To: Design
Subject: kick-off, robot milling spindle

We are to build a motorised milling and deburring spindle for a firm that rents robot cells to foundries. It takes heavy burrs, sprues and flash off castings along a programmed path. In some cells the robot carries it; in others it is bolted to a stand and the robot brings the casting. Crews change often. They must be able to change cutters with ordinary hand tools, and the rental workshop must be able to swap a worn cutting end without opening the motor.

Targets
- 2.6 kW continuous at 30,000 rpm, 0.83 Nm; usable at any speed from 10,000 rpm up, on robot or stand.
- ER16 collets to ISO 15488. Standard cutter: 9 mm carbide end mill, 90 mm long, right-hand helix of 64 mm lead.
- The cutter's tip reaches 250 mm beyond the mounting body, through a 60 mm opening.
- Runout at the cutter below 0.025 mm when new.
- At most 10 kg, and 600 mm long with cutter, 140 wide, 150 high, without hoses and cable.

It must fit
- The fleet's plates: four M8 bolts, 36 mm along by 105 across, with a 5 mm dowel midway in each side's row; spindle axis 57 mm above the plate.
- A nozzle bracket on top: two M5 screws and two 4 mm dowels, each pair 37 mm apart, rows 9 mm apart.
- The cabinet's 4 kW inverter: 350 V, up to 600 Hz, thermistor input, all stop functions. Its cable ends in an M17 plug.
- The cell's water, with inhibitor: 1.5 l/min, up to 4 bar, G1/4 hoses. There is no clean, dry air.

Expect metal chips and cutting-fluid spray in any attitude.

We plan 100 a year. This is a premium product: downtime costs the renter more than the purchase. Our shop turns, mills and grinds. There is no budget for moulds or casting patterns, and we can't wind motors.

**Design reasoning**

**What the cutter asks for**

Full torque on the 9 mm cutter gives 2 × 0.83 / 0.009 = 184 N at its edge. The helix pulls the tool out of the spindle with 184 × π × 9 / 64 = 81 N. These are small forces at the end of a long reach, so stiffness and vibration will set the sizes, not strength. Top speed is 500 revolutions a second, and anything that resonates near 500 Hz or below is trouble.

A spindle on a sprung pivot would forgive path errors, but it would ride over heavy flash instead of cutting it. I make this one rigid.

**Getting through a 60 mm opening**

One option is to put the motor in the slim part. A usual shear stress in the air gap, about 6 kPa, needs a rotor 36 mm across and 70 long: 0.83 / (2π × 0.018² × 0.07) = 5.8 kPa. Its stator is 65 across, which doesn't pass. A 22 mm rotor would have to be 70 × (36/22)² = 187 mm long, with its heat next to the nose bearings. So the motor goes behind the mounting block, and a plain 50 mm quill stands 195 mm out in front.

One shaft from cutter to motor would be simplest. On bearings 350 mm apart, a plain 18.8 mm steel shaft bends at about 310 Hz, below running speed. Two shafts solve that. The tool shaft's bearing pairs are 145.5 mm apart, where the same sum gives 1,800 Hz. The overhanging chuck lowers it; I expect well over 1,000 Hz, to be tested. A backlash-free jaw coupling, rated 5 Nm against 0.83, joins the shafts inside the quill. It also lets the tool shaft pull out forward, which is what the rental workshop needs.

**Holding the quill**

The quill is 50 by 31 at its root. Under 184 N at the cutter's tip its nose moves 184 × 195² × (3 × 285 − 195) / (6 × 210,000 × 261,500) = 0.014 mm. I estimate its first bending at 690 Hz if it is gripped right up to the block's front face. Held only by its rear flange, it would be free over 251 mm instead of 195, and the frequency would fall to 690 × (195/251)² = 416 Hz. So the block is shrunk on it by 0.06 mm. Heating the block by 100 K opens its bore by 0.12 mm, enough to pass the quill through from behind.

Eight M5 × 70 screws run through the block into the motor's adapter ring and trap the quill's flange between the two. Block and ring stand 0.2 mm apart, so all the screw force goes into the flange.

A steel block would be stiffer on its foot, but it adds about 1.7 kg and takes 8.6 kg past the limit. For now it is 6061 aluminium, milled in one piece with its 60 × 120 mm foot. The quill is 16MnCr5, case-hardened, with its outside and bearing bores ground in one holding for the sake of runout.

**Tool shaft and bearings**

With 184 N at the tip, the nose pair carries 184 × 261.5 / 145.5 = 331 N and the tail pair 147 N. At the nose I use two sealed hybrid angular-contact bearings, 20 × 37 × 9, back to back, which hold the shaft against both push and the 81 N pull. Their speed factor is 28.5 × 30,000 = 855,000, within reach of grease, so no oil-air supply is needed. The tail pair, 17 × 30 × 7, has 0.008 mm of play in the quill and slides as the shaft warms. It also passes the nose bearings' 33 mm shoulder, so the shaft is built complete, balanced on its own bearings and slid in without being taken apart.

Preload depends on the journal fit. Journals are ground within 0.005 mm and each is paired with a bearing by its marked bore. The 42CrMo4 shaft is hardened, then ground from end to end together with the collet seat. Behind the collet nut are flats 18 across with 7.5 mm free, enough for an ordinary spanner 7 mm thick; the nut takes a 30 mm one.

With no air to blow the nose clear, a collar on the shaft flings fluid into a gutter that drains through the four spanner holes. Behind it are stepped gaps of 0.25 mm, then the bearings' own seals. Nothing rubs.

**Motor and water**

The motor is bought as a frameless two-pole cage set. Two poles need a little over 500 Hz; four would need 1,000, beyond the inverter. I expect about 500 W of loss. The bare housing has 0.033 m² of surface, so even a fan giving 50 W/m²K would leave it 300 K above the air. Water at 1.5 l/min warms by 500 / (0.025 × 4,186) = 4.8 K.

The stator is bonded into an aluminium sleeve with a helical channel 6 mm wide making eight turns. Two O-rings close the jacket. Behind each lies a second O-ring on the sleeve's end, and the room between the two drains through a 2 mm weep hole, so a leak shows outside before it reaches the winding. The ports stand 45° either side of the top, within the width of the foot.

The front motor bearing is fixed in the adapter ring. The rear one floats in the rear shield under a wave spring of 80 N. Both end pieces sit on ground spigots in housing bores cut in one setting, which keeps the rotor central in its 0.3 mm gap.

**Making a hundred a year**

Without moulds or patterns, nearly everything is turned or milled from bar, tube or plate, and ground where it carries a bearing. The rating plate and the flat gaskets are cut by laser. The two port bosses are welded on before the housing is bored, so weld distortion is machined away. Bearings, motor set, coupling, collet, receptacle and O-rings are bought.

**Leads**

The M17 receptacle faces rearward from an elbow on top; an upright one would add its plug and cable bend to the height. Its leads drop through a lined slot into a room in the rear shield, where all but the earth lead meet the stator's leads in a latching plug under the cover. Two thin leads carry the thermistor. Each earth lug has its own screw.

**Assembly and service**

The sleeve slides into the housing from the rear and the rotor enters from the front with the adapter ring. Then come the rear shield, plug, spring and cover. The running motor is trimmed through a plugged hole in the ring. The block is shrunk on the quill, the motor is bolted up, and the finished tool shaft slides in from the front and is turned until the jaws slip together. The nose ring locks it. To swap a worn cutting end, take off the collet nut, unscrew the nose ring, pull the shaft and fit a balanced spare.

**Check against the brief**

- Power, speed and torque: the motor is rated for them; continuous running is to be tested.
- Every speed from 10,000 rpm: missed on a stand. On a perfectly rigid one I estimate that the spindle rocks on its aluminium foot at 515 to 535 Hz, and lower on a real one. Each stand needs a tap test, and the inverter must skip the band it finds. The light block causes this miss, which stays open. The cutter's three flutes also excite that rocking at 535 × 60 / 3 = 10,700 rpm or below, and the quill's 690 Hz at 13,800 rpm; both need a cutting test, and a rough cut at the latter calls for a stiffer or damped quill. To win back the whole range the block must become steel before release, with its shrink fit worked out anew and at least 0.4 kg saved elsewhere, as 8.6 + 1.7 = 10.3 kg before leads and grease. A tap test on a real stand must then show the rocking well above the 500 Hz of top speed, and the cutting test must cover the higher speed at which the flutes then excite it. On the robot: to be tested, with the steel block too, as the same foot carries the spindle there.
- Collets and standard cutter: met, with a 16 mm, 8° seat, an M22 × 1.5 nut and a 10–9 collet on the 9 mm shank.
- Reach: met, 280 mm from the screw heads on the block to the tip against 250; the quill is 50 mm against a 60 mm opening.
- Runout: to be tested after run-in.
- Mass: met, 8.6 kg against 10 with the aluminium block.
- Size: met, 514 × 120 × 134 mm against 600 × 140 × 150, over receptacle, foot and elbow.
- Plate, bracket, inverter, cable and hose threads: met. M8 holes 36 × 105 mm, 5 mm dowels midway, axis at 57; M5 and 4 mm pairs 37 apart, rows 9; 350 V, 510 Hz against 600; M17; G1/4. Tightness at 4 bar and the flow of 1.5 l/min: to be tested.
- Cutter change and cutting-end swap: met by layout, with two spanners, and a shaft that leaves forward with the motor shut.
- Chips and spray: missed with the nose up, otherwise to be tested. Without sealing air the nose must not be flooded. Standing nose up, it can also let spray in, as the drains start 2 mm above the gutter's floor and the gap. Before release the collar must overhang that gap, which takes a nose ring in two parts, as the present one has to pass over the collar, and the drains must move down to the gutter's floor.
- Cost: not costed.

Two more weak spots: grease life at this speed factor is unproven until an endurance run sets the bearings' service interval before release, and there is no brake, so the spindle coasts if the inverter loses power. Someone could then reach a turning cutter, so each spindle comes with a lock for the cell's door. A spring holds it shut and only power opens it, through a safety relay that first waits out the longest coasting time after every stop and every return of power. That time is still to be measured, before release. The manual forbids running the spindle behind a door without this lock. The model still has the aluminium block with its present shrink fit, and lacks the mass saving that steel needs.

design.py (build123d, millimetres) builds the pieces and their assembly, and ends with product, the parts list, where each made piece names the folder of its shop programs. Its other words: bodies: what moves as one, the first standing still; joins: how the copies of a body hold; joints: a tree, each at 0 in the pose drawn; flexible: thin and springy; cables: drawn only; order: each copy with the way it comes from, and how far; show: about six seconds of the product at work; stands: false if it is held, hung or bolted down; mounted: what a wall, door or bench holds; carries: the load of its use; yearly: how many are made in a year; spec: the ratings, loads, sizes and flows of such a product; drives: what moves each axis; tools: tool points with their payload; tolerances: datums, sizes and fits that matter, by piece. Part 1 of 3:

FILE: design.py
"""Motorised milling and deburring spindle: 2.6 kW, 30,000 rpm, water cooled, ER16 chuck.

X_... are stations along the spindle axis, from the block's front face toward the cutter.
A round piece is drawn along its own Z from its rear face, with its own X upward.
"""
from dataclasses import dataclass, field
from math import cos, hypot, pi, radians, sin, tan

from build123d import *


# ---------------------------------------------------------------- fits and standards
EDGE = 0.3  # broken edge
LEAD = 0.5  # lead-in on seats and spigots
PILOT_PLAY = 0.01  # ground pilots, spigots and the bores of turning rings, as H6 on h5
QUILL_SHRINK = 0.06  # steel in aluminium: 0.035 is left with the block at 60 C
JOURNAL_PRESS = 0.003  # inner rings, which locknuts clamp; each is paired with its journal by the bore marked on it, as the fit adds to the preload
JOURNAL_BAND = 0.005  # journals are ground this closely, like the bores of class P4
FLOAT_PLAY = 0.008  # outer rings that slide in their ground bores as a shaft warms
HUB_SHRINK = 0.02  # the coupling's hubs on their stubs
ROTOR_SHRINK = 0.04  # half of it is left with the worst sizes, hot and at full speed
STATOR_BOND = 0.02  # play for the adhesive; a bonded stator leaves the sleeve at its turned size
SLEEVE_PLAY, SLEEVE_END_PLAY = 0.06, 0.1  # 0.03 round it once sleeve and housing are both anodised; at each end
DOWEL_PRESS = 0.02  # reamed under size
RELIEF_W, RELIEF_DEPTH = 1.6, 0.3  # run-out of the grinding wheel at a shoulder
CENTRE_D = 4  # 60 degree centre holes
CENTRE_L = CENTRE_D / 2 / tan(radians(30))
FINE_PITCH = 1.0  # locknuts and nose ring
THREAD_RELIEF_W, THREAD_RELIEF_DEPTH = 2.0, 0.8
PITCH = {2.5: 0.45, 3: 0.5, 4: 0.7, 5: 0.8}
CLEARANCE = {2.5: 2.9, 3: 3.4, 4: 4.5, 5: 5.5}
COUNTERBORE = {3: 6.2, 4: 7.5}
CAP_HEAD = {2.5: (4.5, 2), 3: (5.5, 2.5), 4: (7, 3), 5: (8.5, 4)}  # ISO 4762: head, key
SET_KEY = {4: 2, 5: 2.5}  # ISO 4026
WASHER_D, WASHER_BORE, WASHER_T = 7, 3.2, 0.5  # DIN 137, M3, as pressed flat
GASKET_T, GASKET_GAP = 1.0, 0.85  # as cut, as squeezed
ON_BASE = (Align.CENTER, Align.CENTER, Align.MIN)
HANGING = (Align.CENTER, Align.CENTER, Align.MAX)


def polar(radius, angle):
    return radius * cos(radians(angle)), radius * sin(radians(angle))


def bolt_circle(diameter, count, first=0.0):
    return [polar(diameter / 2, first + 360 * k / count) for k in range(count)]


def corners(along, across):
    return [(a * along / 2, b * across / 2) for a, b in ((1, 1), (-1, 1), (-1, -1), (1, -1))]


@dataclass
class Turned:
    """Size table of a turned piece. Steps are (diameter, station where it ends), from the rear face forward; a cone has two diameters."""

    rear: float
    outside: list
    inside: list = field(default_factory=list)
    edge: float = EDGE  # chamfer on every outer corner
    leads: dict = field(default_factory=dict)  # other chamfers, by (diameter, station)
    grooves: list = field(default_factory=list)  # (root diameter, from, to)
    recesses: list = field(default_factory=list)  # the same, in the bore

    @property
    def length(self):
        return self.outside[-1][1] - self.rear

    def z(self, station):
        return station - self.rear

    def contour(self, bore=False):
        """(radius, z) along the outside or the bore, with its chamfers."""
        steps, way = (self.inside or [(0, self.outside[-1][1])], -1) if bore else (self.outside, 1)
        sizes = [d if isinstance(d, tuple) else (d, d) for d, _ in steps]
        stations = [self.rear, *(x for _, x in steps)]
        points = []
        for k, (start, end) in enumerate(sizes):
            before = sizes[k - 1][1] if k else start - way * 100
            after = sizes[k + 1][0] if k + 1 < len(sizes) else end - way * 100
            for d, beside, x, inward in ((start, before, stations[k], 1), (end, after, stations[k + 1], -1)):
                rise = way * (d - beside) / 2
                cut = min(self.leads.get((d, x), self.edge), 0.6 * rise) if d and rise > 0 and start == end else 0
                pair = [(d / 2 - way * cut, self.z(x)), (d / 2, self.z(x) + inward * cut)]
                for point in pair[::inward]:
                    if not points or point != points[-1]:
                        points.append(point)
        return points

    def section(self):
        """The half section, ready to be revolved about Z."""
        with BuildSketch(Plane.XZ) as half:
            Polygon(*self.contour(), *reversed(self.contour(bore=True)), align=None)
            for root, start, end in self.grooves:
                with Locations((root / 2, self.z(start))):
                    Rectangle(50, end - start, align=Align.MIN, mode=Mode.SUBTRACT)
            for root, start, end in self.recesses:
                with Locations((0, self.z(start))):
                    Rectangle(root / 2, end - start, align=Align.MIN, mode=Mode.SUBTRACT)
        return half.sketch


@dataclass
class Bearing:
    """Hybrid angular-contact spindle bearing, 15 degrees, class P4, greased for life behind a non-contact seal on each side."""


    series: str
    bore: float
    outer: float
    width: float
    balls: int
    grams: float
    ball: float = 4.8
    race: float = 0.8  # depth of the raceways
    cage: float = 0.8  # its wall
    seal: float = 0.5  # thickness
    seal_gap: float = 0.2  # to the inner ring, and under the face

    @property
    def pitch(self):
        return (self.bore + self.outer) / 2

    @property
    def inner_land(self):
        return self.pitch - self.ball + 2 * self.race

    @property
    def outer_land(self):
        return self.pitch + self.ball - 2 * self.race

    @property
    def journal(self):
        return self.bore + JOURNAL_PRESS


# ---------------------------------------------------------------- block and foot
AXIS_HEIGHT = 57
BLOCK_L, BLOCK_W, BLOCK_H = 60, 75, 92
FOOT_W, FOOT_T = 120, 20
BLOCK_EDGE = 0.4
FOOT_BOLT_D, FOOT_DOWEL_D = 8.5, 5  # M8 bolts, ISO 2338 dowels
FOOT_BOLT_PITCH, FOOT_ROW_PITCH = 36, 105
FOOT_BOLTS = [(x - BLOCK_L / 2, y) for x, y in corners(FOOT_BOLT_PITCH, FOOT_ROW_PITCH)]
FOOT_DOWELS = [(-BLOCK_L / 2, side * FOOT_ROW_PITCH / 2) for side in (1, -1)]
TOP_PITCH, X_TOP_TAP, X_TOP_DOWEL = 37, -10.5, -19.5  # seat for a nozzle or guard
TOP_TAP, TOP_DOWEL_D, TOP_DEPTH = 5, 4, 8
TOP_TAPS = [(X_TOP_TAP, side * TOP_PITCH / 2) for side in (1, -1)]
TOP_DOWELS = [(X_TOP_DOWEL, side * TOP_PITCH / 2) for side in (1, -1)]
TIE_SCREW, TIE_LENGTH, TIE_TAP_DEPTH = 5, 70, 11.5
TIE_CIRCLE = 62
TIE_HOLES = bolt_circle(TIE_CIRCLE, 8, 22.5)
PLATE_L, PLATE_H, PLATE_T, PLATE_R = 53, 38, 0.5, 1
RIVET_D, RIVET_L, RIVET_HEAD_D, RIVET_HEAD_H = 2, 4, 3.5, 1.2  # ISO 8746
RIVET_HOLE_DEPTH, PLATE_HOLE_D = 4.5, 2.2
RIVETS = corners(47, 32)
PLATE_SEAT = Plane((-BLOCK_L / 2, -BLOCK_W / 2, AXIS_HEIGHT), x_dir=(1, 0, 0), z_dir=(0, -1, 0))
DOWEL_D, DOWEL_L, DOWEL_SEAT, DOWEL_ROOM_D, DOWEL_ROOM_L = 2.5, 8, 4, 2.6, 4.5  # pressed into one piece, free in the next
BLOCK_DOWEL = (-TIE_CIRCLE / 2, 0)  # clocks the motor on the block

# ---------------------------------------------------------------- bearings and their stations
# The nose pair stands back to back on spacers of one length, and holds the shaft against both push and pull; the fit raises its light preload to 100 N.
# The tail pair stands back to back too, with 70 N, and floats in the quill. It is small enough to pass the nose pair's shoulder,
# so that the tool shaft is built and balanced complete before it goes in. The motor's two stand face to face under the wave spring.
NOSE = Bearing("71904", 20, 37, 9, 14, 32)
TAIL = Bearing("71903", 17, 30, 7, 14, 16, ball=3.5, race=0.6, cage=0.6)
MOTOR = Bearing("7002", 15, 32, 9, 12, 27)
NOSE_SPACER_L, TAIL_SPACER_L = 10, 5
NOSE_SHOULDER_D, TAIL_SHOULDER_D, MOTOR_SHOULDER_D = 33, 26.5, 28  # touch the outer rings only
NOSE_COLLAR_D, TAIL_COLLAR_D, MOTOR_COLLAR_D = 25, 21, 20  # touch the inner rings only
SHAFT_BODY_D = 18.8  # of both shafts: an M20 x 1 nut passes over it
X_NOSE_PAIR = 155
X_NOSE_BEARINGS = (X_NOSE_PAIR, X_NOSE_PAIR + NOSE.width + NOSE_SPACER_L)
X_NOSE_PAIR_END = X_NOSE_BEARINGS[1] + NOSE.width
X_TAIL_PAIR = 14  # ahead of the block, whose grip would close the bore
X_TAIL_BEARINGS = (X_TAIL_PAIR, X_TAIL_PAIR + TAIL.width + TAIL_SPACER_L)
X_TAIL_PAIR_END = X_TAIL_BEARINGS[1] + TAIL.width
X_FIXED_BEARING, X_LOOSE_BEARING = -79, -190
X_FIXED_END, X_LOOSE_END = X_FIXED_BEARING + MOTOR.width, X_LOOSE_BEARING + MOTOR.width
NUT_T, NUT_WALL, NUT_NOSE = 7, 5, 1  # five turns or more engage, as in standard bearing locknuts
NUT_PIN_D, NUT_PIN_DEPTH, NUT_PINS = 2.5, 3, 4  # for a face spanner
TRIM_SCREW, TRIM_AT = 2.5, 3.5  # radial threads between those holes, which take set screws as balancing weights where needed
OVERHANG = 0.5  # of an inner ring over its journal, so that the nut bears on the ring

# ---------------------------------------------------------------- quill
QUILL_D, X_QUILL_FRONT = 50, 195
QUILL_FLANGE_D, X_QUILL_REAR, X_QUILL_FLANGE = 54, -63, -56  # trapped between block and adapter ring
FLANGE_ROOM_D = 54.4
CLAMP_GAP = 0.2  # between block and adapter ring, so that all of the tie screws' force clamps the flange
QUILL_BORE, X_NUT_ROOM = 31, 144
TAIL_SEAT_D, X_TAIL_SEAT, X_TAIL_SEAT_END, SEAT_RAMP = TAIL.outer + FLOAT_PLAY, X_TAIL_PAIR - 2, X_TAIL_PAIR_END + 2, 2
NOSE_THREAD, X_NOSE_RELIEF, X_NOSE_THREAD = 40, 184.5, 187
QUILL = Turned(  # the block is shrunk on it from the flange to its front face
    X_QUILL_REAR,
    outside=[(QUILL_FLANGE_D - PILOT_PLAY, X_QUILL_FLANGE), (QUILL_D + QUILL_SHRINK, -LEAD), (QUILL_D - PILOT_PLAY, X_QUILL_FRONT)],
    inside=[
        (QUILL_BORE, X_TAIL_SEAT),
        (TAIL_SEAT_D, X_TAIL_SEAT_END),
        ((TAIL_SEAT_D, QUILL_BORE), X_TAIL_SEAT_END + SEAT_RAMP),
        (QUILL_BORE, X_NUT_ROOM - 4),
        ((QUILL_BORE, NOSE_SHOULDER_D), X_NUT_ROOM),
        (NOSE_SHOULDER_D, X_NOSE_PAIR),
        (NOSE.outer, X_NOSE_RELIEF),
        (NOSE_THREAD, X_QUILL_FRONT),
    ],
    edge=LEAD,
    leads={(QUILL_FLANGE_D - PILOT_PLAY, X_QUILL_FLANGE): EDGE, (QUILL_D - PILOT_PLAY, X_QUILL_FRONT): 1, (NOSE_THREAD, X_QUILL_FRONT): EDGE},
    grooves=[(QUILL_D - 2 * RELIEF_DEPTH, X_QUILL_FLANGE, X_QUILL_FLANGE + RELIEF_W)],
    recesses=[
        (NOSE.outer + 2 * RELIEF_DEPTH, X_NOSE_PAIR, X_NOSE_PAIR + RELIEF_W),
        (NOSE_THREAD + 2 * RELIEF_DEPTH, X_NOSE_RELIEF, X_NOSE_THREAD),
    ],
)

# ---------------------------------------------------------------- chuck: ER16 to ISO 15488
ER_GAUGE_D, ER_ANGLE, ER_THREAD, ER_PITCH = 16, 8, 22, 1.5
X_SHAFT_FRONT, X_ER_THREAD = 221, 210
ER_BACK_D, X_ER_BACK = 10.5, 193  # room for the cutter's shank
ER_CONE_L = (ER_GAUGE_D - ER_BACK_D) / 2 / tan(radians(ER_ANGLE))  # the cone runs out into that bore without a ledge
NECK_D, NECK_FLATS, NECK_FLAT_L = 20, 18, 8  # for an ordinary open spanner, 7 thick
COLLET_D, COLLET_L, COLLET_BORE = 17, 27.5, 10  # when slack
COLLET_CONE_L, COLLET_GROOVE_L, COLLET_GROOVE_D = 20.8, 2.7, 13.8
COLLET_HEAD_ANGLE, COLLET_LAND = 30, 0.3
COLLET_GRIP = 0.04  # the jaws as the nut draws them onto the shank
COLLET_SLITS, COLLET_SLIT_W, COLLET_SLIT_L = 3, 0.4, 23  # right across, from each end
COLLET_NUT_D, COLLET_NUT_L, COLLET_NUT_FLATS = 32, 17.5, 30
COLLET_NUT_FACE_D, COLLET_NUT_CONE_L, COLLET_NUT_THREAD_L = 22, 3, 12.1
COLLET_NUT_LIP_D, COLLET_NUT_LIP_L = 15, 1.2  # draws the collet out
CUTTER_D, CUTTER_L, X_CUTTER_TIP = 9, 90, 285
FLUTES, FLUTE_L, FLUTE_LEAD, FLUTE_D, FLUTE_CORE_D, FLUTE_RUN_OUT = 3, 38, 64, 5, 4.5, 8
# The cutter's shank of 9 closes the collet fully: the nut's lip clears the shaft by 0.4, and 7.5 of the flats are free. On a shank of 10 the nut stands 4.4 further out.
COLLET_CLOSED = COLLET_BORE - CUTTER_D
X_COLLET = X_SHAFT_FRONT + (COLLET_D - COLLET_CLOSED - ER_GAUGE_D) / 2 / tan(radians(ER_ANGLE)) - COLLET_CONE_L
X_COLLET_NUT = X_COLLET + COLLET_L - COLLET_NUT_L - COLLET_CLOSED / 2 / tan(radians(COLLET_HEAD_ANGLE))


def er_cone(station):
    """Diameter of the collet seat at a station."""
    return ER_GAUGE_D - 2 * (X_SHAFT_FRONT - station) * tan(radians(ER_ANGLE))


# ---------------------------------------------------------------- nose seal: a slinger and a stepped labyrinth
# The shaft's collar flings what creeps in at the front into a gutter, which drains through the spanner holes at any attitude.
# Behind it lie two stepped gaps, the grooved ring and the bearing's own seal. The spindle takes no sealing air; its only ports are for water.
NOSE_RING_D, X_NOSE_RING_FRONT = 37, 201.5
SPANNER_HOLES, SPANNER_D, SPANNER_DEPTH, X_SPANNER, SPANNER_TURN = 4, 4, 3, 198, -8
LABYRINTH_GAP, LABYRINTH_END_GAP, LABYRINTH_D = 0.25, 0.5, 32.5
X_COLLAR, X_COLLAR_END = 192, 196
GUTTER_D, X_GUTTER, X_GUTTER_END, DRAIN_D = 28, 195, 199.5, 2
LABYRINTH_GROOVE_D, LABYRINTH_GROOVE_W, X_LABYRINTH_GROOVES = 29.5, 1.5, (185.5, 189)
NOSE_SPIGOT_D, X_NOSE_SPIGOT, X_NOSE_RING_THREAD = 36.8, 186, 194.5
NOSE_RING = Turned(
    X_NOSE_PAIR_END,
    outside=[(NOSE_SPIGOT_D, X_NOSE_SPIGOT), (NOSE_THREAD, X_NOSE_RING_THREAD), (NOSE_RING_D, X_NOSE_RING_FRONT)],
    inside=[
        (LABYRINTH_D + 2 * LABYRINTH_GAP, X_COLLAR + LABYRINTH_END_GAP),
        (NOSE_COLLAR_D + 2 * LABYRINTH_GAP, X_GUTTER_END),
        (ER_THREAD + 2 * LABYRINTH_GAP, X_NOSE_RING_FRONT),
    ],
    leads={(NOSE_THREAD, X_NOSE_SPIGOT): 0.7, (NOSE_THREAD, X_NOSE_RING_THREAD): 0.7, (ER_THREAD + 2 * LABYRINTH_GAP, X_GUTTER_END): 0},
    recesses=[(GUTTER_D, X_GUTTER, X_GUTTER_END)],
)
LABYRINTH = Turned(
    X_NOSE_PAIR_END,
    outside=[(NOSE_COLLAR_D, X_NOSE_PAIR_END + NUT_NOSE), (LABYRINTH_D, X_COLLAR)],
    inside=[(NOSE.journal + PILOT_PLAY, X_COLLAR)],
    grooves=[(LABYRINTH_GROOVE_D, x, x + LABYRINTH_GROOVE_W) for x in X_LABYRINTH_GROOVES],
)

# ---------------------------------------------------------------- coupling: backlash-free jaw type, size 12
HUB_D, HUB_L, HUB_BORE, JAW_GAP, JAW_L, JAW_ANGLE, JAW_ROOT_D = 25, 11, 10, 12, 11, 50, 11
SPIDER_T, SPIDER_PIP_D, SPIDER_PIP_CIRCLE = 10, 1.5, 19  # soft pips span the rest of the gap, which takes up the shafts' tolerances and growth
JAW_LEAD = 1  # on the flanks of jaws and spider, which find each other as the tool shaft is slid in and turned
HUB_SCREW, STUB_FLATS, STUB_FLAT_L = 4, 9, 6  # the shrink fit centres a hub; two screws, opposed for balance, lock it
HUB_SCREW_L = (HUB_D - STUB_FLATS) // 2
X_TOOL_HUB = -27
X_MOTOR_HUB = X_TOOL_HUB - 2 * HUB_L - JAW_GAP
X_TOOL_FLATS, X_MOTOR_FLATS = X_TOOL_HUB - HUB_L / 2, X_MOTOR_HUB + HUB_L / 2
STUB_D, STUB_L = HUB_BORE + HUB_SHRINK, HUB_L - 0.5

# ---------------------------------------------------------------- tool shaft, inside
TAIL_STEM_D = 15  # an M17 x 1 nut passes over it
X_TAIL_NUT_THREAD, X_NOSE_NUT_THREAD = X_TAIL_PAIR - NUT_T - 1, X_NOSE_PAIR - NUT_T - 1
X_TAIL_JOURNAL, X_NOSE_JOURNAL = X_TAIL_PAIR + OVERHANG, X_NOSE_PAIR + OVERHANG
TOOL_SHAFT = Turned(
    X_TOOL_HUB - STUB_L,
    outside=[
        (STUB_D, X_TOOL_HUB),
        (TAIL_STEM_D, X_TAIL_NUT_THREAD),
        (TAIL.bore, X_TAIL_JOURNAL - THREAD_RELIEF_W),
        (TAIL.bore - 2 * THREAD_RELIEF_DEPTH, X_TAIL_JOURNAL),
        (TAIL.journal, X_TAIL_PAIR_END),
        (SHAFT_BODY_D, X_NOSE_NUT_THREAD),
        ((SHAFT_BODY_D, NOSE.bore), X_NOSE_NUT_THREAD + (NOSE.bore - SHAFT_BODY_D) / 2),
        (NOSE.bore, X_NOSE_JOURNAL - THREAD_RELIEF_W),
        (NOSE.bore - 2 * THREAD_RELIEF_DEPTH, X_NOSE_JOURNAL),
        (NOSE.journal, X_COLLAR),
        (NOSE_COLLAR_D, X_COLLAR_END),
        (ER_THREAD, X_NOSE_RING_FRONT),
        (NECK_D, X_ER_THREAD),
        (ER_THREAD, X_SHAFT_FRONT),
    ],
    inside=[((CENTRE_D, 0), X_TOOL_HUB - STUB_L + CENTRE_L), (0, X_ER_BACK), (ER_BACK_D, X_SHAFT_FRONT - ER_CONE_L), ((ER_BACK_D, ER_GAUGE_D), X_SHAFT_FRONT)],
    leads={(ER_THREAD, X_SHAFT_FRONT): 1, (TAIL.bore, X_TAIL_NUT_THREAD): 0.6, (STUB_D, X_TOOL_HUB - STUB_L): LEAD, (SHAFT_BODY_D, X_TAIL_PAIR_END): 0.1},
    grooves=[
        (HUB_BORE - 2 * RELIEF_DEPTH, X_TOOL_HUB - RELIEF_W, X_TOOL_HUB),
        (TAIL.bore - 2 * RELIEF_DEPTH, X_TAIL_PAIR_END - RELIEF_W, X_TAIL_PAIR_END),
        (NOSE.bore - 2 * RELIEF_DEPTH, X_COLLAR - RELIEF_W, X_COLLAR),
    ],
)
X_NECK_FLATS = (X_NOSE_RING_FRONT + X_ER_THREAD) / 2

# ---------------------------------------------------------------- spacers and locknuts
NOSE_INNER_SPACER = Turned(0, [(NOSE_COLLAR_D, NOSE_SPACER_L)], [(NOSE.journal + PILOT_PLAY, NOSE_SPACER_L)])
NOSE_OUTER_SPACER = Turned(0, [(NOSE.outer - 0.1, NOSE_SPACER_L)], [(NOSE_SHOULDER_D, NOSE_SPACER_L)])
TAIL_INNER_SPACER = Turned(0, [(TAIL_COLLAR_D, TAIL_SPACER_L)], [(TAIL.journal + PILOT_PLAY, TAIL_SPACER_L)])
TAIL_OUTER_SPACER = Turned(0, [(TAIL.outer - 0.1, TAIL_SPACER_L)], [(TAIL_SHOULDER_D, TAIL_SPACER_L)])
NOSE_NUT, TAIL_NUT, MOTOR_NUT = (
    Turned(0, [(b.bore + 2 * NUT_WALL, NUT_T - NUT_NOSE), (collar, NUT_T)], [(b.bore, NUT_T)])
    for b, collar in ((NOSE, NOSE_COLLAR_D), (TAIL, TAIL_COLLAR_D), (MOTOR, MOTOR_COLLAR_D))
)

# ---------------------------------------------------------------- motor: frameless two-pole cage set
STATOR_D, STATOR_BORE, STACK_L, X_STACK = 65, 36.6, 70, -163
X_STACK_END = X_STACK + STACK_L
STACK_SCATTER = 0.5  # room for a stack that is a lamination too long
SLOTS, SLOT_ROOT_R, SLOT_TOP_R, SLOT_ROOT_W, SLOT_TOP_W, SLOT_MOUTH = 18, 19.5, 26.5, 3.5, 5.5, 1.5
HEAD_D, HEAD_BORE, HEAD_L, HEAD_R, HEAD_ROOM_D = 61, 41, 12, 2, 62.5
ROTOR_D, ROTOR_BORE, END_RING_D, END_RING_BORE, END_RING_L = 36, 20, 35, 25, 5
ROTOR_COLLAR_D, ROTOR_COLLAR_L = 24, 8
ROTOR_NUT_L = 11.5  # backs up the shrink fit
ROTOR_NUT = Turned(0, [(ROTOR_BORE + 2 * NUT_WALL, NUT_T - NUT_NOSE), (ROTOR_COLLAR_D, ROTOR_NUT_L)], [(ROTOR_BORE, ROTOR_NUT_L)])
X_ROTOR_THREAD, X_ROTOR_SEAT = X_STACK - ROTOR_NUT_L - 1, X_STACK + OVERHANG
PTC_D, PTC_L, PTC_R = 3, 9, 22.8
LEAD_SIDE = 90  # the leads leave the winding on the near side
INDEX_W, INDEX_DEPTH = 1.5, 0.5  # groove along the stator, which is turned to the sleeve's key pin before the adhesive sets
X_FIXED_JOURNAL, X_LOOSE_JOURNAL = X_FIXED_END - OVERHANG, X_LOOSE_BEARING + OVERHANG
X_MOTOR_SHAFT = X_LOOSE_BEARING - NUT_T - 1
MOTOR_SHAFT = Turned(
    X_MOTOR_SHAFT,
    outside=[
        (MOTOR.bore, X_LOOSE_JOURNAL - THREAD_RELIEF_W),
        (MOTOR.bore - 2 * THREAD_RELIEF_DEPTH, X_LOOSE_JOURNAL),
        (MOTOR.journal, X_LOOSE_END),
        (SHAFT_BODY_D, X_ROTOR_THREAD),
        (ROTOR_BORE, X_ROTOR_SEAT - THREAD_RELIEF_W),
        (ROTOR_BORE - 2 * THREAD_RELIEF_DEPTH, X_ROTOR_SEAT),
        (ROTOR_BORE + ROTOR_SHRINK, X_STACK_END),
        (ROTOR_COLLAR_D, X_STACK_END + ROTOR_COLLAR_L),
        (SHAFT_BODY_D, X_FIXED_BEARING),
        (MOTOR.journal, X_FIXED_JOURNAL),
        (MOTOR.bore - 2 * THREAD_RELIEF_DEPTH, X_FIXED_JOURNAL + THREAD_RELIEF_W),
        (MOTOR.bore, X_MOTOR_HUB),
        (STUB_D, X_MOTOR_HUB + STUB_L),
    ],
    inside=[((CENTRE_D, 0), X_MOTOR_SHAFT + CENTRE_L), (0, X_MOTOR_HUB + STUB_L - CENTRE_L), ((0, CENTRE_D), X_MOTOR_HUB + STUB_L)],
    leads={(MOTOR.bore, X_MOTOR_SHAFT): 0.7, (MOTOR.bore, X_MOTOR_HUB): 0.7, (STUB_D, X_MOTOR_HUB + STUB_L): LEAD},
    grooves=[
        (MOTOR.bore - 2 * RELIEF_DEPTH, X_LOOSE_END - RELIEF_W, X_LOOSE_END),
        (ROTOR_BORE - 2 * RELIEF_DEPTH, X_STACK_END - RELIEF_W, X_STACK_END),
        (MOTOR.bore - 2 * RELIEF_DEPTH, X_FIXED_BEARING, X_FIXED_BEARING + RELIEF_W),
        (HUB_BORE - 2 * RELIEF_DEPTH, X_MOTOR_HUB, X_MOTOR_HUB + RELIEF_W),
    ],
)

# ---------------------------------------------------------------- motor case
MOTOR_D = 92
X_RING_FRONT, X_HOUSING_FRONT, X_HOUSING_REAR, X_SHIELD_REAR = -62, -73, -188, -198
RING_FACE_D, X_RING_FACE = 70, -BLOCK_L - CLAMP_GAP
# Both end shields stand on ground spigots in bores of one setting: the bearings are in line within 0.01, and the rotor is within 0.03 of the stator's axis.
JACKET_D, SHIELD_PILOT_D, X_SPIGOT, X_SHIELD_SPIGOT = 74, 75, -77, -181.5
SEAL_STEP_D, SEAL_STEP_L = 67, 1.5  # a step on each spigot for an O-ring against the sleeve's end
X_RING_INSIDE, X_SHIELD_INSIDE = X_SPIGOT - SEAL_STEP_L, X_SHIELD_SPIGOT + SEAL_STEP_L
X_JACKET_REAR, X_JACKET_FRONT = X_SHIELD_INSIDE + SLEEVE_END_PLAY, X_RING_INSIDE - SLEEVE_END_PLAY
CASE_SCREW, CASE_SCREW_L, CASE_TAP_DEPTH, CASE_SINK = 4, 16, 12, 4.4
CASE_CIRCLE = 82
CASE_HOLES = bolt_circle(CASE_CIRCLE, 6, 30)
CASE_DOWEL = (-CASE_CIRCLE / 2, 0)  # clocks each end shield in a keyway at the bottom of the housing
X_KEY_PIN = -177.2  # stands out of the sleeve into the rear keyway: it clocks and stops the sleeve, and takes the stator's torque
X_REAR_KEYWAY, X_FRONT_KEYWAY = X_KEY_PIN + DOWEL_ROOM_D / 2, -81  # their floors
WEEP_D, X_WEEPS = 2, (-182, -79)  # drain the keyways, and with them the room between a jacket O-ring and its end O-ring
BEARING_HUB_D, X_RING_HUB = 38, -83
CIRCLIP_D, CIRCLIP_BORE, CIRCLIP_T, CIRCLIP_GROOVE_W = 33.7, 28.6, 1.2, 1.3  # DIN 472, 32
CIRCLIP_GAP, CIRCLIP_LUG_D, CIRCLIP_EYE_D = 5, 4.6, 2.5
X_ACCESS, ACCESS_TAP, ACCESS_TAP_DEPTH, ACCESS_SINK = -67, 5, 10, 0.8  # plugged hole over the balancing threads of the motor's front locknut
ADAPTER = Turned(
    X_RING_HUB,
    outside=[(BEARING_HUB_D, X_RING_INSIDE), (SEAL_STEP_D, X_SPIGOT), (JACKET_D - PILOT_PLAY, X_HOUSING_FRONT), (MOTOR_D, X_RING_FRONT), (RING_FACE_D, X_RING_FACE)],
    inside=[(MOTOR.outer, X_FIXED_END), (MOTOR_SHOULDER_D, X_QUILL_REAR), (QUILL_FLANGE_D, X_RING_FACE)],
    edge=LEAD,
    leads={(SEAL_STEP_D, X_RING_INSIDE): EDGE, (QUILL_FLANGE_D, X_RING_FACE): EDGE},
    recesses=[(CIRCLIP_D, X_FIXED_BEARING - CIRCLIP_GROOVE_W, X_FIXED_BEARING)],
)
SHIELD = Turned(
    X_SHIELD_REAR,
    outside=[(MOTOR_D, X_HOUSING_REAR), (SHIELD_PILOT_D - PILOT_PLAY, X_SHIELD_SPIGOT), (SEAL_STEP_D, X_SHIELD_INSIDE)],
    inside=[(MOTOR.outer + FLOAT_PLAY, X_SHIELD_INSIDE)],
    edge=LEAD,
    leads={(MOTOR_D, X_SHIELD_REAR): 1, (SEAL_STEP_D, X_SHIELD_INSIDE): EDGE},
)
WAVE_D, WAVE_BORE, WAVE_T, WAVE_GAP, WAVE_SQUEEZE, WAVES = 31.5, 27, 0.4, 3, 0.2, 3
WAVE_TURNS, WAVE_FREE = 2, 3.9  # nested turns, which share the preload
COVER_D, COVER_T, COVER_FLOOR, COVER_SINK = 70, 5, 3, 3
COVER_SCREW, COVER_SCREW_L, COVER_TAP_DEPTH, COVER_HOLES = 3, 8, 7.5, bolt_circle(44, 4, 45)
X_COVER_SEAT = X_SHIELD_REAR - GASKET_GAP
X_COVER, X_WAVE = X_COVER_SEAT - COVER_T, X_LOOSE_BEARING - WAVE_GAP
COVER = Turned(
    X_COVER,
    outside=[(COVER_D, X_COVER_SEAT), (MOTOR.outer - 0.1, X_WAVE)],
    inside=[(0, X_COVER + COVER_FLOOR), (WAVE_BORE, X_WAVE)],
)

# ---------------------------------------------------------------- water jacket
PORTS = ((-92.5, 45), (-166, -45))  # station, and angle from the top toward the near side
PORT_THREAD, PORT_PITCH, PORT_TAP_DRILL, PORT_TAP_DEPTH, PORT_DRILL_DEPTH = 13.16, 1.337, 11.8, 11.5, 14.5  # G1/4, ISO 228
BOSS_D, BOSS_TOP_R, BOSS_SEAT_R, BOSS_SEAT_D, BOSS_FOOT_L, BOSS_FLARE_L = 20, 63, 44, 24, 2, 2
BOSS_PILOT_D, BOSS_PILOT_L, WATERWAY_D, WELD_GAP = 10, 3, 5, 0.1
PORT_RELIEF_D, PORT_RELIEF_W, PORT_RAMP = 75.2, 5.4, 1.2  # lets the O-rings slide past the waterways uncut, as the wider rear bore does at its keyway


def port_relief(station):
    start, end = station - PORT_RELIEF_W / 2, station + PORT_RELIEF_W / 2
    return [(JACKET_D, start - PORT_RAMP), ((JACKET_D, PORT_RELIEF_D), start), (PORT_RELIEF_D, end), ((PORT_RELIEF_D, JACKET_D), end + PORT_RAMP)]


HOUSING = Turned(
    X_HOUSING_REAR,
    outside=[(MOTOR_D, X_HOUSING_FRONT)],
    inside=[(SHIELD_PILOT_D, X_REAR_KEYWAY), ((SHIELD_PILOT_D, JACKET_D), X_REAR_KEYWAY + PORT_RAMP), *(step for x, _ in sorted(PORTS) for step in port_relief(x)), (JACKET_D, X_HOUSING_FRONT)],
    edge=LEAD,
)
BOSS = Turned(
    BOSS_SEAT_R - BOSS_PILOT_L,
    outside=[
        (BOSS_PILOT_D - WELD_GAP, BOSS_SEAT_R),
        (BOSS_SEAT_D - WELD_GAP, BOSS_SEAT_R + BOSS_FOOT_L),
        ((BOSS_SEAT_D - WELD_GAP, BOSS_D), BOSS_SEAT_R + BOSS_FOOT_L + BOSS_FLARE_L),
        (BOSS_D, BOSS_TOP_R),
    ],
    inside=[(WATERWAY_D, BOSS_TOP_R - PORT_DRILL_DEPTH), (PORT_TAP_DRILL, BOSS_TOP_R - PORT_TAP_DEPTH), (PORT_THREAD, BOSS_TOP_R)],
    leads={(WATERWAY_D, BOSS_TOP_R - PORT_DRILL_DEPTH): 0, (PORT_TAP_DRILL, BOSS_TOP_R - PORT_TAP_DEPTH): 0, (WATERWAY_D, BOSS_SEAT_R - BOSS_PILOT_L): 0},
)
PLUG_D, PLUG_T, PLUG_L, PLUG_DISH_D, PLUG_DISH, PLUG_SLOT_W = 21, 3.5, 9, 15, 0.8, 2
CHANNEL_D, CHANNEL_W, CHANNEL_LEAD, MANIFOLD_D, MANIFOLD_W = 68.8, 6, 9, 68.5, 9
X_MANIFOLDS = (-169, -97)
CHANNEL_START, CHANNEL_MARGIN = 180, (MANIFOLD_W - CHANNEL_W) / 2  # the helix begins and ends on the key pin's side, in the middle of a manifold
RIB_END_T, RIB_FOOT_D = 1, 69  # where the rib runs out into a manifold it is milled back to this thickness, down to this diameter
RIB_END_Y = RIB_FOOT_D / 2 * sin(radians(360 * (CHANNEL_MARGIN - RIB_END_T) / CHANNEL_LEAD))
RIB_ENDS = ((X_MANIFOLDS[0] + MANIFOLD_W + RIB_END_T / 2, 1), (X_MANIFOLDS[1] - RIB_END_T / 2, -1))  # station, and side of the key pin
ORING_BORE, ORING_CORD, ORING_GROOVE_D, ORING_GROOVE_W, X_ORINGS = 70, 2, 70.8, 2.8, (-172, -84.5)
JACKET = Turned(
    X_JACKET_REAR,
    outside=[(JACKET_D - SLEEVE_PLAY, X_JACKET_FRONT)],
    inside=[(HEAD_ROOM_D, X_STACK), (STATOR_D + STATOR_BOND, X_JACKET_FRONT)],
    edge=LEAD,
    leads={(HEAD_ROOM_D, X_STACK): 0.1},
    grooves=[
        *((MANIFOLD_D, x, x + MANIFOLD_W) for x in X_MANIFOLDS),
        *((ORING_GROOVE_D, x - ORING_GROOVE_W / 2, x + ORING_GROOVE_W / 2) for x in X_ORINGS),
    ],
)
X_STATOR_RING_END = X_JACKET_FRONT - STACK_SCATTER
STATOR_RING = Turned(X_STACK_END, [(STATOR_D, X_STATOR_RING_END)], [(HEAD_ROOM_D, X_STATOR_RING_END)], edge=0.2)  # shuts the stator in between the sleeve's shoulder and the adapter ring

# ---------------------------------------------------------------- connector elbow; heights are above the axis
PAD_H, X_PAD_END = 41.5, -169  # flat on housing and shield
ELBOW_BASE, ELBOW_SEAT = PAD_H + 0.1, PAD_H + GASKET_GAP  # just clear of the housing; on its gasket on the shield, with which it comes off
ELBOW_GASKET_L = X_HOUSING_REAR - X_SHIELD_REAR
X_LEAD_WAY, LEAD_WAY_L, LEAD_WAY_W, LEAD_WAY_D = -193, 11, 6.5, 11.5  # a slot up through shield, gasket and elbow, and the bore that meets it
LINER_FOOT, LINER_L, LINER_T, LINER_PLAY = 31, 25, 0.4, 0.1  # sleeving that keeps the leads off the slot's edges
ELBOW_W, ELBOW_TOP, ELBOW_CHIN, ELBOW_HEEL = 25, 77, 52, 35.5
X_ELBOW_REAR, X_ELBOW_HEEL, X_ELBOW_ROUND, X_ELBOW_SLOPE, ELBOW_SLOPE = -215, -204, -182.5, -182, 30
ELBOW_LEDGE, NICHE_L, NICHE_DEPTH, NICHE_R, X_NICHE = 66, 15, 1.5, 2, -192
ELBOW_SCREW, ELBOW_SCREW_L, ELBOW_TAP_DEPTH, X_ELBOW_SCREWS, ELBOW_SCREW_PITCH = 3, 30, 7, -194, 19
SOCKET_H = (ELBOW_TOP + ELBOW_CHIN) / 2
SOCKET_ROOM_D, SOCKET_ROOM_L = 17, 16
LEAD_WAY_RUN = X_LEAD_WAY + LEAD_WAY_W / 2 - X_ELBOW_REAR
SOCKET_FLANGE, SOCKET_FLANGE_T, SOCKET_CORNER_R, SOCKET_HOLES = 25, 2, 2.5, corners(19.8, 19.8)  # M17 flange receptacle
SOCKET_SCREW, SOCKET_SCREW_L, SOCKET_TAP_DEPTH = 2.5, 8, 7
SOCKET_COLLAR_D, SOCKET_COLLAR_L, SOCKET_THREAD, SOCKET_L, SOCKET_BORE = 20, 7, 17, 13, 14
SOCKET_TAIL_D, SOCKET_TAIL_L, SOCKET_KEY = 16.8, 4, 1.5
X_SOCKET = X_ELBOW_REAR - GASKET_GAP
CONTACT_D, CONTACT_TAIL, CONTACT_TIP, INSERT_FACE = 2, 8, 11, 4
CONTACTS = {"U": (-4, 0), "V": (0, 0), "W": (4, 0), "PE": (0, -4), "T1": (-2, 3.5), "T2": (2, 3.5)}  # across, up

# ---------------------------------------------------------------- terminal room in the rear shield, under the cover
# It runs round the bearing's hub. Angles are from the top toward the near side: the receptacle's leads come in at the top,
# the stator's through a window on the near side, and their plugs meet at the bottom.
ROOM_D, ROOM_DEPTH, ROOM_HUB_W, ROOM_HUB_R = 64, 10, 39, 5
X_ROOM_FLOOR, X_ROOM = X_SHIELD_REAR + ROOM_DEPTH, X_SHIELD_REAR + ROOM_DEPTH / 2
WINDOW_W, WINDOW_L, WINDOW_R, WINDOW_AT = 11, 18, 3.5, 25.5  # passes the stator's plug and earth lug
MOTOR_PLUG_L, MOTOR_PLUG_T, MOTOR_PLUG_PITCH, MOTOR_SOCKET_L = 25, 8, 3, 17  # mated; as wide as the room is deep, so that the cover's gasket holds it
PLUG_NOSE_L, PLUG_NOSE_WALL, LATCH_L, LATCH_W, LATCH_T = 6, 1, 10, 3.5, 2
MOTOR_PLUG_AT = (ROOM_HUB_W + MOTOR_PLUG_T) / 2
PEG_D, PEG_L, PEG_HOLE_D, PEG_HOLE_DEPTH = 3, 3, 3.1, 3.5  # the socket's peg stands in the room's floor
EARTH_R, EARTH_ANGLES = 24, (-90, 0)  # for the supply's earth and the stator core's
EARTH_AT = [polar(EARTH_R, angle) for angle in EARTH_ANGLES]
EARTH_SCREW, EARTH_SCREW_L, EARTH_TAP_DEPTH = 3, 6, 6.5
LUG_D, LUG_T, LUG_REACH, LUG_BARREL_D, LUG_BARREL_L = 6, 0.8, 10, 3.6, 5
POWER_WIRE_D, SIGNAL_WIRE_D, WIRE_BEND = 2, 1, 6.5
OUTER_LANE, INNER_LANE = 29.3, 27  # radii on which the leads run round the room


# ================================================================ features used throughout
def drilled(diameter, depth, lead=0.0):
    """A hole from the current locations downward, with a chamfer at its mouth."""
    Cylinder(diameter / 2, depth, align=HANGING, mode=Mode.SUBTRACT)
    if lead:
        Cone(diameter / 2, diameter / 2 + lead, lead, align=HANGING, mode=Mode.SUBTRACT)


def drill_point(diameter, depth, angle=140):
    """The cone at the bottom of a blind hole."""
    with Locations((0, 0, -depth)):
        Cone(0, diameter / 2, diameter / 2 / tan(radians(angle / 2)), align=HANGING, mode=Mode.SUBTRACT)


def pilot_depth(size, depth):
    return depth + 3 * PITCH[size]


def tapped(size, depth):
    """A blind metric thread and the tap drill's hole beyond it."""
    drilled(size, depth)
    drilled(size - PITCH[size], pilot_depth(size, depth))


def front_face(z):
    return Plane.XY.offset(z)


def rear_face(z=0.0):
    return Plane((0, 0, z), x_dir=(1, 0, 0), z_dir=(0, 0, -1))


def radial(radius, z, angle=0.0):
    """Tangent plane of a round piece, looking outward."""
    return Plane((*polar(radius, angle), z), x_dir=(0, 0, 1), z_dir=(*polar(1, angle), 0))


def flats(across, z, length):
    """Two opposed flats on a shaft."""
    with Locations(radial(across / 2, z), radial(across / 2, z, 180)):
        Box(length, 2 * across, across, align=ON_BASE, mode=Mode.SUBTRACT)


def plain_turned(sizes):
    with BuildPart() as piece:
        revolve(sizes.section(), Axis.Z)
    return piece.part


# ================================================================ block
def make_block():
    with BuildPart() as block:
        with BuildSketch(Plane.YZ):
            Rectangle(BLOCK_W, BLOCK_H, align=(Align.CENTER, Align.MIN))
            Rectangle(FOOT_W, FOOT_T, align=(Align.CENTER, Align.MIN))
        extrude(amount=-BLOCK_L)
        roots = [e for e in block.edges().filter_by(Axis.X) if abs(e.center().Y) < FOOT_W / 2 and e.center().Z < BLOCK_H]
        chamfer([e for e in block.edges() if e not in roots], BLOCK_EDGE)
        front = Plane((0, 0, AXIS_HEIGHT), x_dir=(0, 0, 1), z_dir=(1, 0, 0))
        rear = Plane((-BLOCK_L, 0, AXIS_HEIGHT), x_dir=(0, 0, 1), z_dir=(-1, 0, 0))
        with Locations(front):
            drilled(QUILL_D, BLOCK_L, LEAD)
            with Locations(*TIE_HOLES):
                drilled(CLEARANCE[TIE_SCREW], BLOCK_L)
        with Locations(rear):
            drilled(FLANGE_ROOM_D, BLOCK_L + X_QUILL_FLANGE, EDGE)
            with Locations(BLOCK_DOWEL):
                drilled(DOWEL_ROOM_D, DOWEL_ROOM_L)
        with Locations(rear.offset(-BLOCK_L - X_QUILL_FLANGE)):
            drilled(QUILL_D, EDGE, EDGE)
        with Locations(front_face(FOOT_T)):
            with Locations(*FOOT_BOLTS):
                drilled(FOOT_BOLT_D, FOOT_T)
            with Locations(*FOOT_DOWELS):
                drilled(FOOT_DOWEL_D, FOOT_T)
        with Locations(rear_face()):
            with Locations(*FOOT_DOWELS):
                drilled(FOOT_DOWEL_D, EDGE, EDGE)
        with Locations(front_face(BLOCK_H)):
            with Locations(*TOP_TAPS):
                tapped(TOP_TAP, TOP_DEPTH)
            with Locations(*TOP_DOWELS):
                drilled(TOP_DOWEL_D, TOP_DEPTH, EDGE)
        with Locations(PLATE_SEAT):
            with Locations(*RIVETS):
                drilled(RIVET_D, RIVET_HOLE_DEPTH)
    return block.part


def make_rating_plate():
    with BuildPart() as plate:
        with BuildSketch():
            RectangleRounded(PLATE_L, PLATE_H, PLATE_R)
            with Locations(*RIVETS):
                Circle(PLATE_HOLE_D / 2, mode=Mode.SUBTRACT)
        extrude(amount=PLATE_T)
    return plate.part


# ================================================================ quill and tool shaft
def make_quill():
    return plain_turned(QUILL)


def make_tool_shaft():
    with BuildPart() as shaft:
        revolve(TOOL_SHAFT.section(), Axis.Z)
        flats(NECK_FLATS, TOOL_SHAFT.z(X_NECK_FLATS), NECK_FLAT_L)
        flats(STUB_FLATS, TOOL_SHAFT.z(X_TOOL_FLATS), STUB_FLAT_L)
    return shaft.part


def make_nose_ring():
    with BuildPart() as ring:
        revolve(NOSE_RING.section(), Axis.Z)
        with Locations(*(radial(NOSE_RING_D / 2, NOSE_RING.z(X_SPANNER), 360 * k / SPANNER_HOLES) for k in range(SPANNER_HOLES))):
            drilled(SPANNER_D, SPANNER_DEPTH)
            drill_point(SPANNER_D, SPANNER_DEPTH, 118)
            drilled(DRAIN_D, (NOSE_RING_D - NOSE_COLLAR_D) / 2)
    return ring.part


def make_labyrinth_ring():
    return plain_turned(LABYRINTH)


def make_nose_inner_spacer():
    return plain_turned(NOSE_INNER_SPACER)


def make_nose_outer_spacer():
    return plain_turned(NOSE_OUTER_SPACER)


def make_tail_inner_spacer():
    return plain_turned(TAIL_INNER_SPACER)


def make_tail_outer_spacer():
    return plain_turned(TAIL_OUTER_SPACER)


def nut_pins(sizes):
    return bolt_circle(sizes.inside[0][0] + NUT_WALL, NUT_PINS)


TRIM_ANGLES = [360 * (k + 0.5) / NUT_PINS for k in range(NUT_PINS)]


def locknut(sizes):
    with BuildPart() as nut:
        revolve(sizes.section(), Axis.Z)
        with Locations(rear_face()):
            with Locations(*nut_pins(sizes)):
                drilled(NUT_PIN_D, NUT_PIN_DEPTH)
        with Locations(*(radial(sizes.outside[0][0] / 2, TRIM_AT, angle) for angle in TRIM_ANGLES)):
            drilled(TRIM_SCREW, NUT_WALL + 1)
    return nut.part


def make_nose_locknut():
    return locknut(NOSE_NUT)


def make_tail_locknut():
    return locknut(TAIL_NUT)


def make_motor_locknut():
    return locknut(MOTOR_NUT)


def make_rotor_nut():
    return locknut(ROTOR_NUT)


# ================================================================ motor
def make_motor_shaft():
    with BuildPart() as shaft:
        revolve(MOTOR_SHAFT.section(), Axis.Z)
        flats(STUB_FLATS, MOTOR_SHAFT.z(X_MOTOR_FLATS), STUB_FLAT_L)
    return shaft.part


def make_adapter_ring():
    with BuildPart() as ring:
        revolve(ADAPTER.section(), Axis.Z)
        with Locations(front_face(ADAPTER.length)):
            with Locations(*TIE_HOLES):
                tapped(TIE_SCREW, TIE_TAP_DEPTH)
        with Locations(front_face(ADAPTER.z(X_RING_FRONT))):
            with Locations(*CASE_HOLES):
                drilled(COUNTERBORE[CASE_SCREW], CASE_SINK)
                drilled(CLEARANCE[CASE_SCREW], X_RING_FRONT - X_HOUSING_FRONT)
        for face, place in ((front_face(ADAPTER.length), BLOCK_DOWEL), (rear_face(ADAPTER.z(X_HOUSING_FRONT)), CASE_DOWEL)):
            with Locations(face.location * Pos(*place)):
                drilled(DOWEL_D - DOWEL_PRESS, DOWEL_SEAT)
        with Locations(radial(MOTOR_D / 2, ADAPTER.z(X_ACCESS))):
            drilled(ACCESS_TAP, ACCESS_TAP_DEPTH, ACCESS_SINK)
            drilled(ACCESS_TAP - PITCH[ACCESS_TAP], MOTOR_D / 2)
    return ring.part


def elbow_pad(z_end):
    """The flat under the connector elbow, from the rear face to z_end."""
    with Locations((PAD_H, 0, 0)):
        Box(MOTOR_D, MOTOR_D, z_end, align=(Align.MIN, Align.CENTER, Align.MIN), mode=Mode.SUBTRACT)

def make_motor_housing():
    with BuildPart() as housing:
        revolve(HOUSING.section(), Axis.Z)
        with Locations(front_face(HOUSING.length), rear_face()):
            with Locations(*CASE_HOLES):
                tapped(CASE_SCREW, CASE_TAP_DEPTH)
        for face, depth in ((rear_face(), X_REAR_KEYWAY - X_HOUSING_REAR), (front_face(HOUSING.length), X_HOUSING_FRONT - X_FRONT_KEYWAY)):
            with BuildSketch(face):
                SlotCenterToCenter(CASE_CIRCLE, DOWEL_ROOM_D)
                Rectangle(MOTOR_D, MOTOR_D, align=(Align.MIN, Align.CENTER), mode=Mode.SUBTRACT)
            extrude(amount=-depth, mode=Mode.SUBTRACT)
        with Locations(*(radial(MOTOR_D / 2, HOUSING.z(x), 180) for x in X_WEEPS)):
            drilled(WEEP_D, (MOTOR_D - CASE_CIRCLE) / 2)
        elbow_pad(HOUSING.z(X_PAD_END))
        with Locations(*(radial(BOSS_SEAT_R, HOUSING.z(x), angle) for x, angle in PORTS)):
            Cylinder(BOSS_SEAT_D / 2, MOTOR_D / 2, align=ON_BASE, mode=Mode.SUBTRACT)
            drilled(BOSS_PILOT_D, BOSS_PILOT_L + LEAD)
            drilled(WATERWAY_D, BOSS_SEAT_R)
    return housing.part


def make_port_boss():
    return plain_turned(BOSS)


def make_cooling_sleeve():
    start = JACKET.z(X_MANIFOLDS[0]) + CHANNEL_MARGIN  # the helix runs from one manifold to the other
    turns = round((X_MANIFOLDS[1] - X_MANIFOLDS[0]) / CHANNEL_LEAD)
    with BuildPart() as one_turn:
        with BuildLine():
            Helix(CHANNEL_LEAD, CHANNEL_LEAD, CHANNEL_D / 2)
        with BuildSketch(Plane.XZ):
            with Locations((CHANNEL_D / 2, 0)):
                Rectangle(CHANNEL_W, CHANNEL_W, align=Align.MIN)
        sweep(is_frenet=True)
    with BuildPart() as sleeve:
        revolve(JACKET.section(), Axis.Z)
        for k in range(turns):
            with Locations(Pos(0, 0, start + k * CHANNEL_LEAD) * Rot(0, 0, CHANNEL_START)):
                add(one_turn.part, mode=Mode.SUBTRACT)
        for station, side in RIB_ENDS:
            with BuildSketch(front_face(JACKET.z(station))):
                with Locations((0, side * (RIB_END_Y + JACKET_D / 4))):
                    Rectangle(JACKET_D / 2, JACKET_D / 2, align=(Align.MAX, Align.CENTER))
                Circle(RIB_FOOT_D / 2, mode=Mode.SUBTRACT)
            extrude(amount=RIB_END_T, both=True, mode=Mode.SUBTRACT)
        with Locations(radial(JACKET_D / 2, JACKET.z(X_KEY_PIN), 180)):
            drilled(DOWEL_D - DOWEL_PRESS, DOWEL_SEAT)
    return sleeve.part


def make_stator_ring():
    return plain_turned(STATOR_RING)


def make_rear_shield():
    with BuildPart() as shield:
        revolve(SHIELD.section(), Axis.Z)
        with Locations(rear_face()):
            with Locations(*CASE_HOLES):
                drilled(COUNTERBORE[CASE_SCREW], CASE_SINK)
                drilled(CLEARANCE[CASE_SCREW], SHIELD.z(X_HOUSING_REAR))
            with Locations(*COVER_HOLES):
                tapped(COVER_SCREW, COVER_TAP_DEPTH)
        with BuildSketch():  # terminal room
            Circle(ROOM_D / 2)
            RectangleRounded(ROOM_HUB_W, ROOM_HUB_W, ROOM_HUB_R, mode=Mode.SUBTRACT)
        extrude(amount=ROOM_DEPTH, mode=Mode.SUBTRACT)
        with BuildSketch():
            with PolarLocations(WINDOW_AT, 1, LEAD_SIDE):
                RectangleRounded(WINDOW_W, WINDOW_L, WINDOW_R)
        extrude(amount=SHIELD.length, mode=Mode.SUBTRACT)
        with Locations(*(Pos(*p) * rear_face(ROOM_DEPTH).location for p in EARTH_AT)):
            tapped(EARTH_SCREW, EARTH_TAP_DEPTH)
        with Locations(Pos(-MOTOR_PLUG_AT, 0) * rear_face(ROOM_DEPTH).location):
            drilled(PEG_HOLE_D, PEG_HOLE_DEPTH)
        with Locations(front_face(SHIELD.z(X_HOUSING_REAR))):
            with Locations(CASE_DOWEL):
                drilled(DOWEL_D - DOWEL_PRESS, DOWEL_SEAT)
        elbow_pad(SHIELD.length)
        with Locations(radial(PAD_H, SHIELD.z(X_ELBOW_SCREWS))):
            with GridLocations(0, ELBOW_SCREW_PITCH, 1, 2):
                tapped(ELBOW_SCREW, ELBOW_TAP_DEPTH)
        with BuildSketch(radial(PAD_H, SHIELD.z(X_LEAD_WAY))):
            SlotOverall(LEAD_WAY_L, LEAD_WAY_W, rotation=90)
        extrude(amount=OUTER_LANE - PAD_H, mode=Mode.SUBTRACT)
    return shield.part


def make_rear_cover():
    with BuildPart() as cover:
        revolve(COVER.section(), Axis.Z)
        with Locations(rear_face()):
            with Locations(*COVER_HOLES):
                drilled(COUNTERBORE[COVER_SCREW], COVER_SINK)
                drilled(CLEARANCE[COVER_SCREW], COVER_T)
    return cover.part


def make_cover_gasket():
    with BuildPart() as gasket:
        with BuildSketch():
            Circle(COVER_D / 2)
            Circle(MOTOR.outer / 2 + LEAD, mode=Mode.SUBTRACT)
            with Locations(*COVER_HOLES):
                Circle(CLEARANCE[COVER_SCREW] / 2, mode=Mode.SUBTRACT)
        extrude(amount=GASKET_T)
    return gasket.part


# ================================================================ connector elbow: origin on the spindle axis, under the centre of its round front
def elbow_x(station):
    return station - X_ELBOW_ROUND


ELBOW_HOLES = [(elbow_x(X_ELBOW_SCREWS), side * ELBOW_SCREW_PITCH / 2) for side in (1, -1)]


def make_connector_elbow():
    with BuildPart() as elbow:
        with BuildSketch(front_face(ELBOW_HEEL)):
            Circle(ELBOW_W / 2)
            Rectangle(-elbow_x(X_ELBOW_REAR), ELBOW_W, align=(Align.MAX, Align.CENTER))
        extrude(amount=ELBOW_TOP - ELBOW_HEEL)
        with BuildSketch(Plane.XZ):
            with Locations((elbow_x(X_ELBOW_HEEL), ELBOW_CHIN)):
                Rectangle(ELBOW_W, ELBOW_W, align=Align.MAX)
            with Locations((elbow_x(X_SHIELD_REAR), ELBOW_BASE)):
                Rectangle(2 * ELBOW_W, ELBOW_W, align=(Align.MIN, Align.MAX))
            with Locations((elbow_x(X_SHIELD_REAR), ELBOW_SEAT)):
                Rectangle(ELBOW_GASKET_L + LEAD, ELBOW_W, align=(Align.MIN, Align.MAX))
            with Locations(Location((elbow_x(X_ELBOW_SLOPE), ELBOW_TOP), -ELBOW_SLOPE)):
                Rectangle(ELBOW_W, ELBOW_W, align=Align.MIN)
        extrude(amount=ELBOW_W, both=True, mode=Mode.SUBTRACT)
        with BuildSketch(front_face(ELBOW_LEDGE)):  # niches for the screw heads
            with Locations(*((elbow_x(X_NICHE), side * (ELBOW_W / 2 + NICHE_DEPTH)) for side in (1, -1))):
                RectangleRounded(NICHE_L, 4 * NICHE_DEPTH, NICHE_R)
            with Locations(*((x, y + y / abs(y) * NICHE_DEPTH) for x, y in ELBOW_HOLES)):
                SlotCenterToCenter(2 * NICHE_DEPTH, COUNTERBORE[ELBOW_SCREW], rotation=90)
        extrude(amount=ELBOW_TOP - ELBOW_LEDGE, mode=Mode.SUBTRACT)
        with Locations(rear_face(PAD_H)):
            with Locations(*ELBOW_HOLES):
                drilled(CLEARANCE[ELBOW_SCREW], ELBOW_LEDGE - PAD_H)
        with BuildSketch(front_face(PAD_H)):
            with Locations((elbow_x(X_LEAD_WAY), 0)):
                SlotOverall(LEAD_WAY_L, LEAD_WAY_W, rotation=90)
        extrude(amount=SOCKET_H - PAD_H, mode=Mode.SUBTRACT)
        with Locations(Plane((elbow_x(X_ELBOW_REAR), 0, SOCKET_H), x_dir=(0, 1, 0), z_dir=(-1, 0, 0))):
            drilled(SOCKET_ROOM_D, SOCKET_ROOM_L, LEAD)
            drilled(LEAD_WAY_D, LEAD_WAY_RUN)
            drill_point(LEAD_WAY_D, LEAD_WAY_RUN)
            with Locations(*SOCKET_HOLES):
                tapped(SOCKET_SCREW, SOCKET_TAP_DEPTH)
    return elbow.part


def make_elbow_gasket():
    """About the middle of the lead way."""
    with BuildPart() as gasket:
        with BuildSketch():
            RectangleRounded(ELBOW_GASKET_L, ELBOW_W, LEAD)
            SlotOverall(LEAD_WAY_L, LEAD_WAY_W, rotation=90, mode=Mode.SUBTRACT)
            with Locations(*((X_ELBOW_SCREWS - X_LEAD_WAY, y) for _, y in ELBOW_HOLES)):
                Circle(CLEARANCE[ELBOW_SCREW] / 2, mode=Mode.SUBTRACT)
        extrude(amount=GASKET_T)
    return gasket.part


def socket_flange(bore):
    with BuildSketch() as flange:
        RectangleRounded(SOCKET_FLANGE, SOCKET_FLANGE, SOCKET_CORNER_R)
        Circle(bore / 2, mode=Mode.SUBTRACT)
        with Locations(*SOCKET_HOLES):
            Circle(CLEARANCE[SOCKET_SCREW] / 2, mode=Mode.SUBTRACT)
    return flange.sketch


def make_receptacle_gasket():
    with BuildPart() as gasket:
        extrude(socket_flange(SOCKET_ROOM_D), GASKET_T)
    return gasket.part
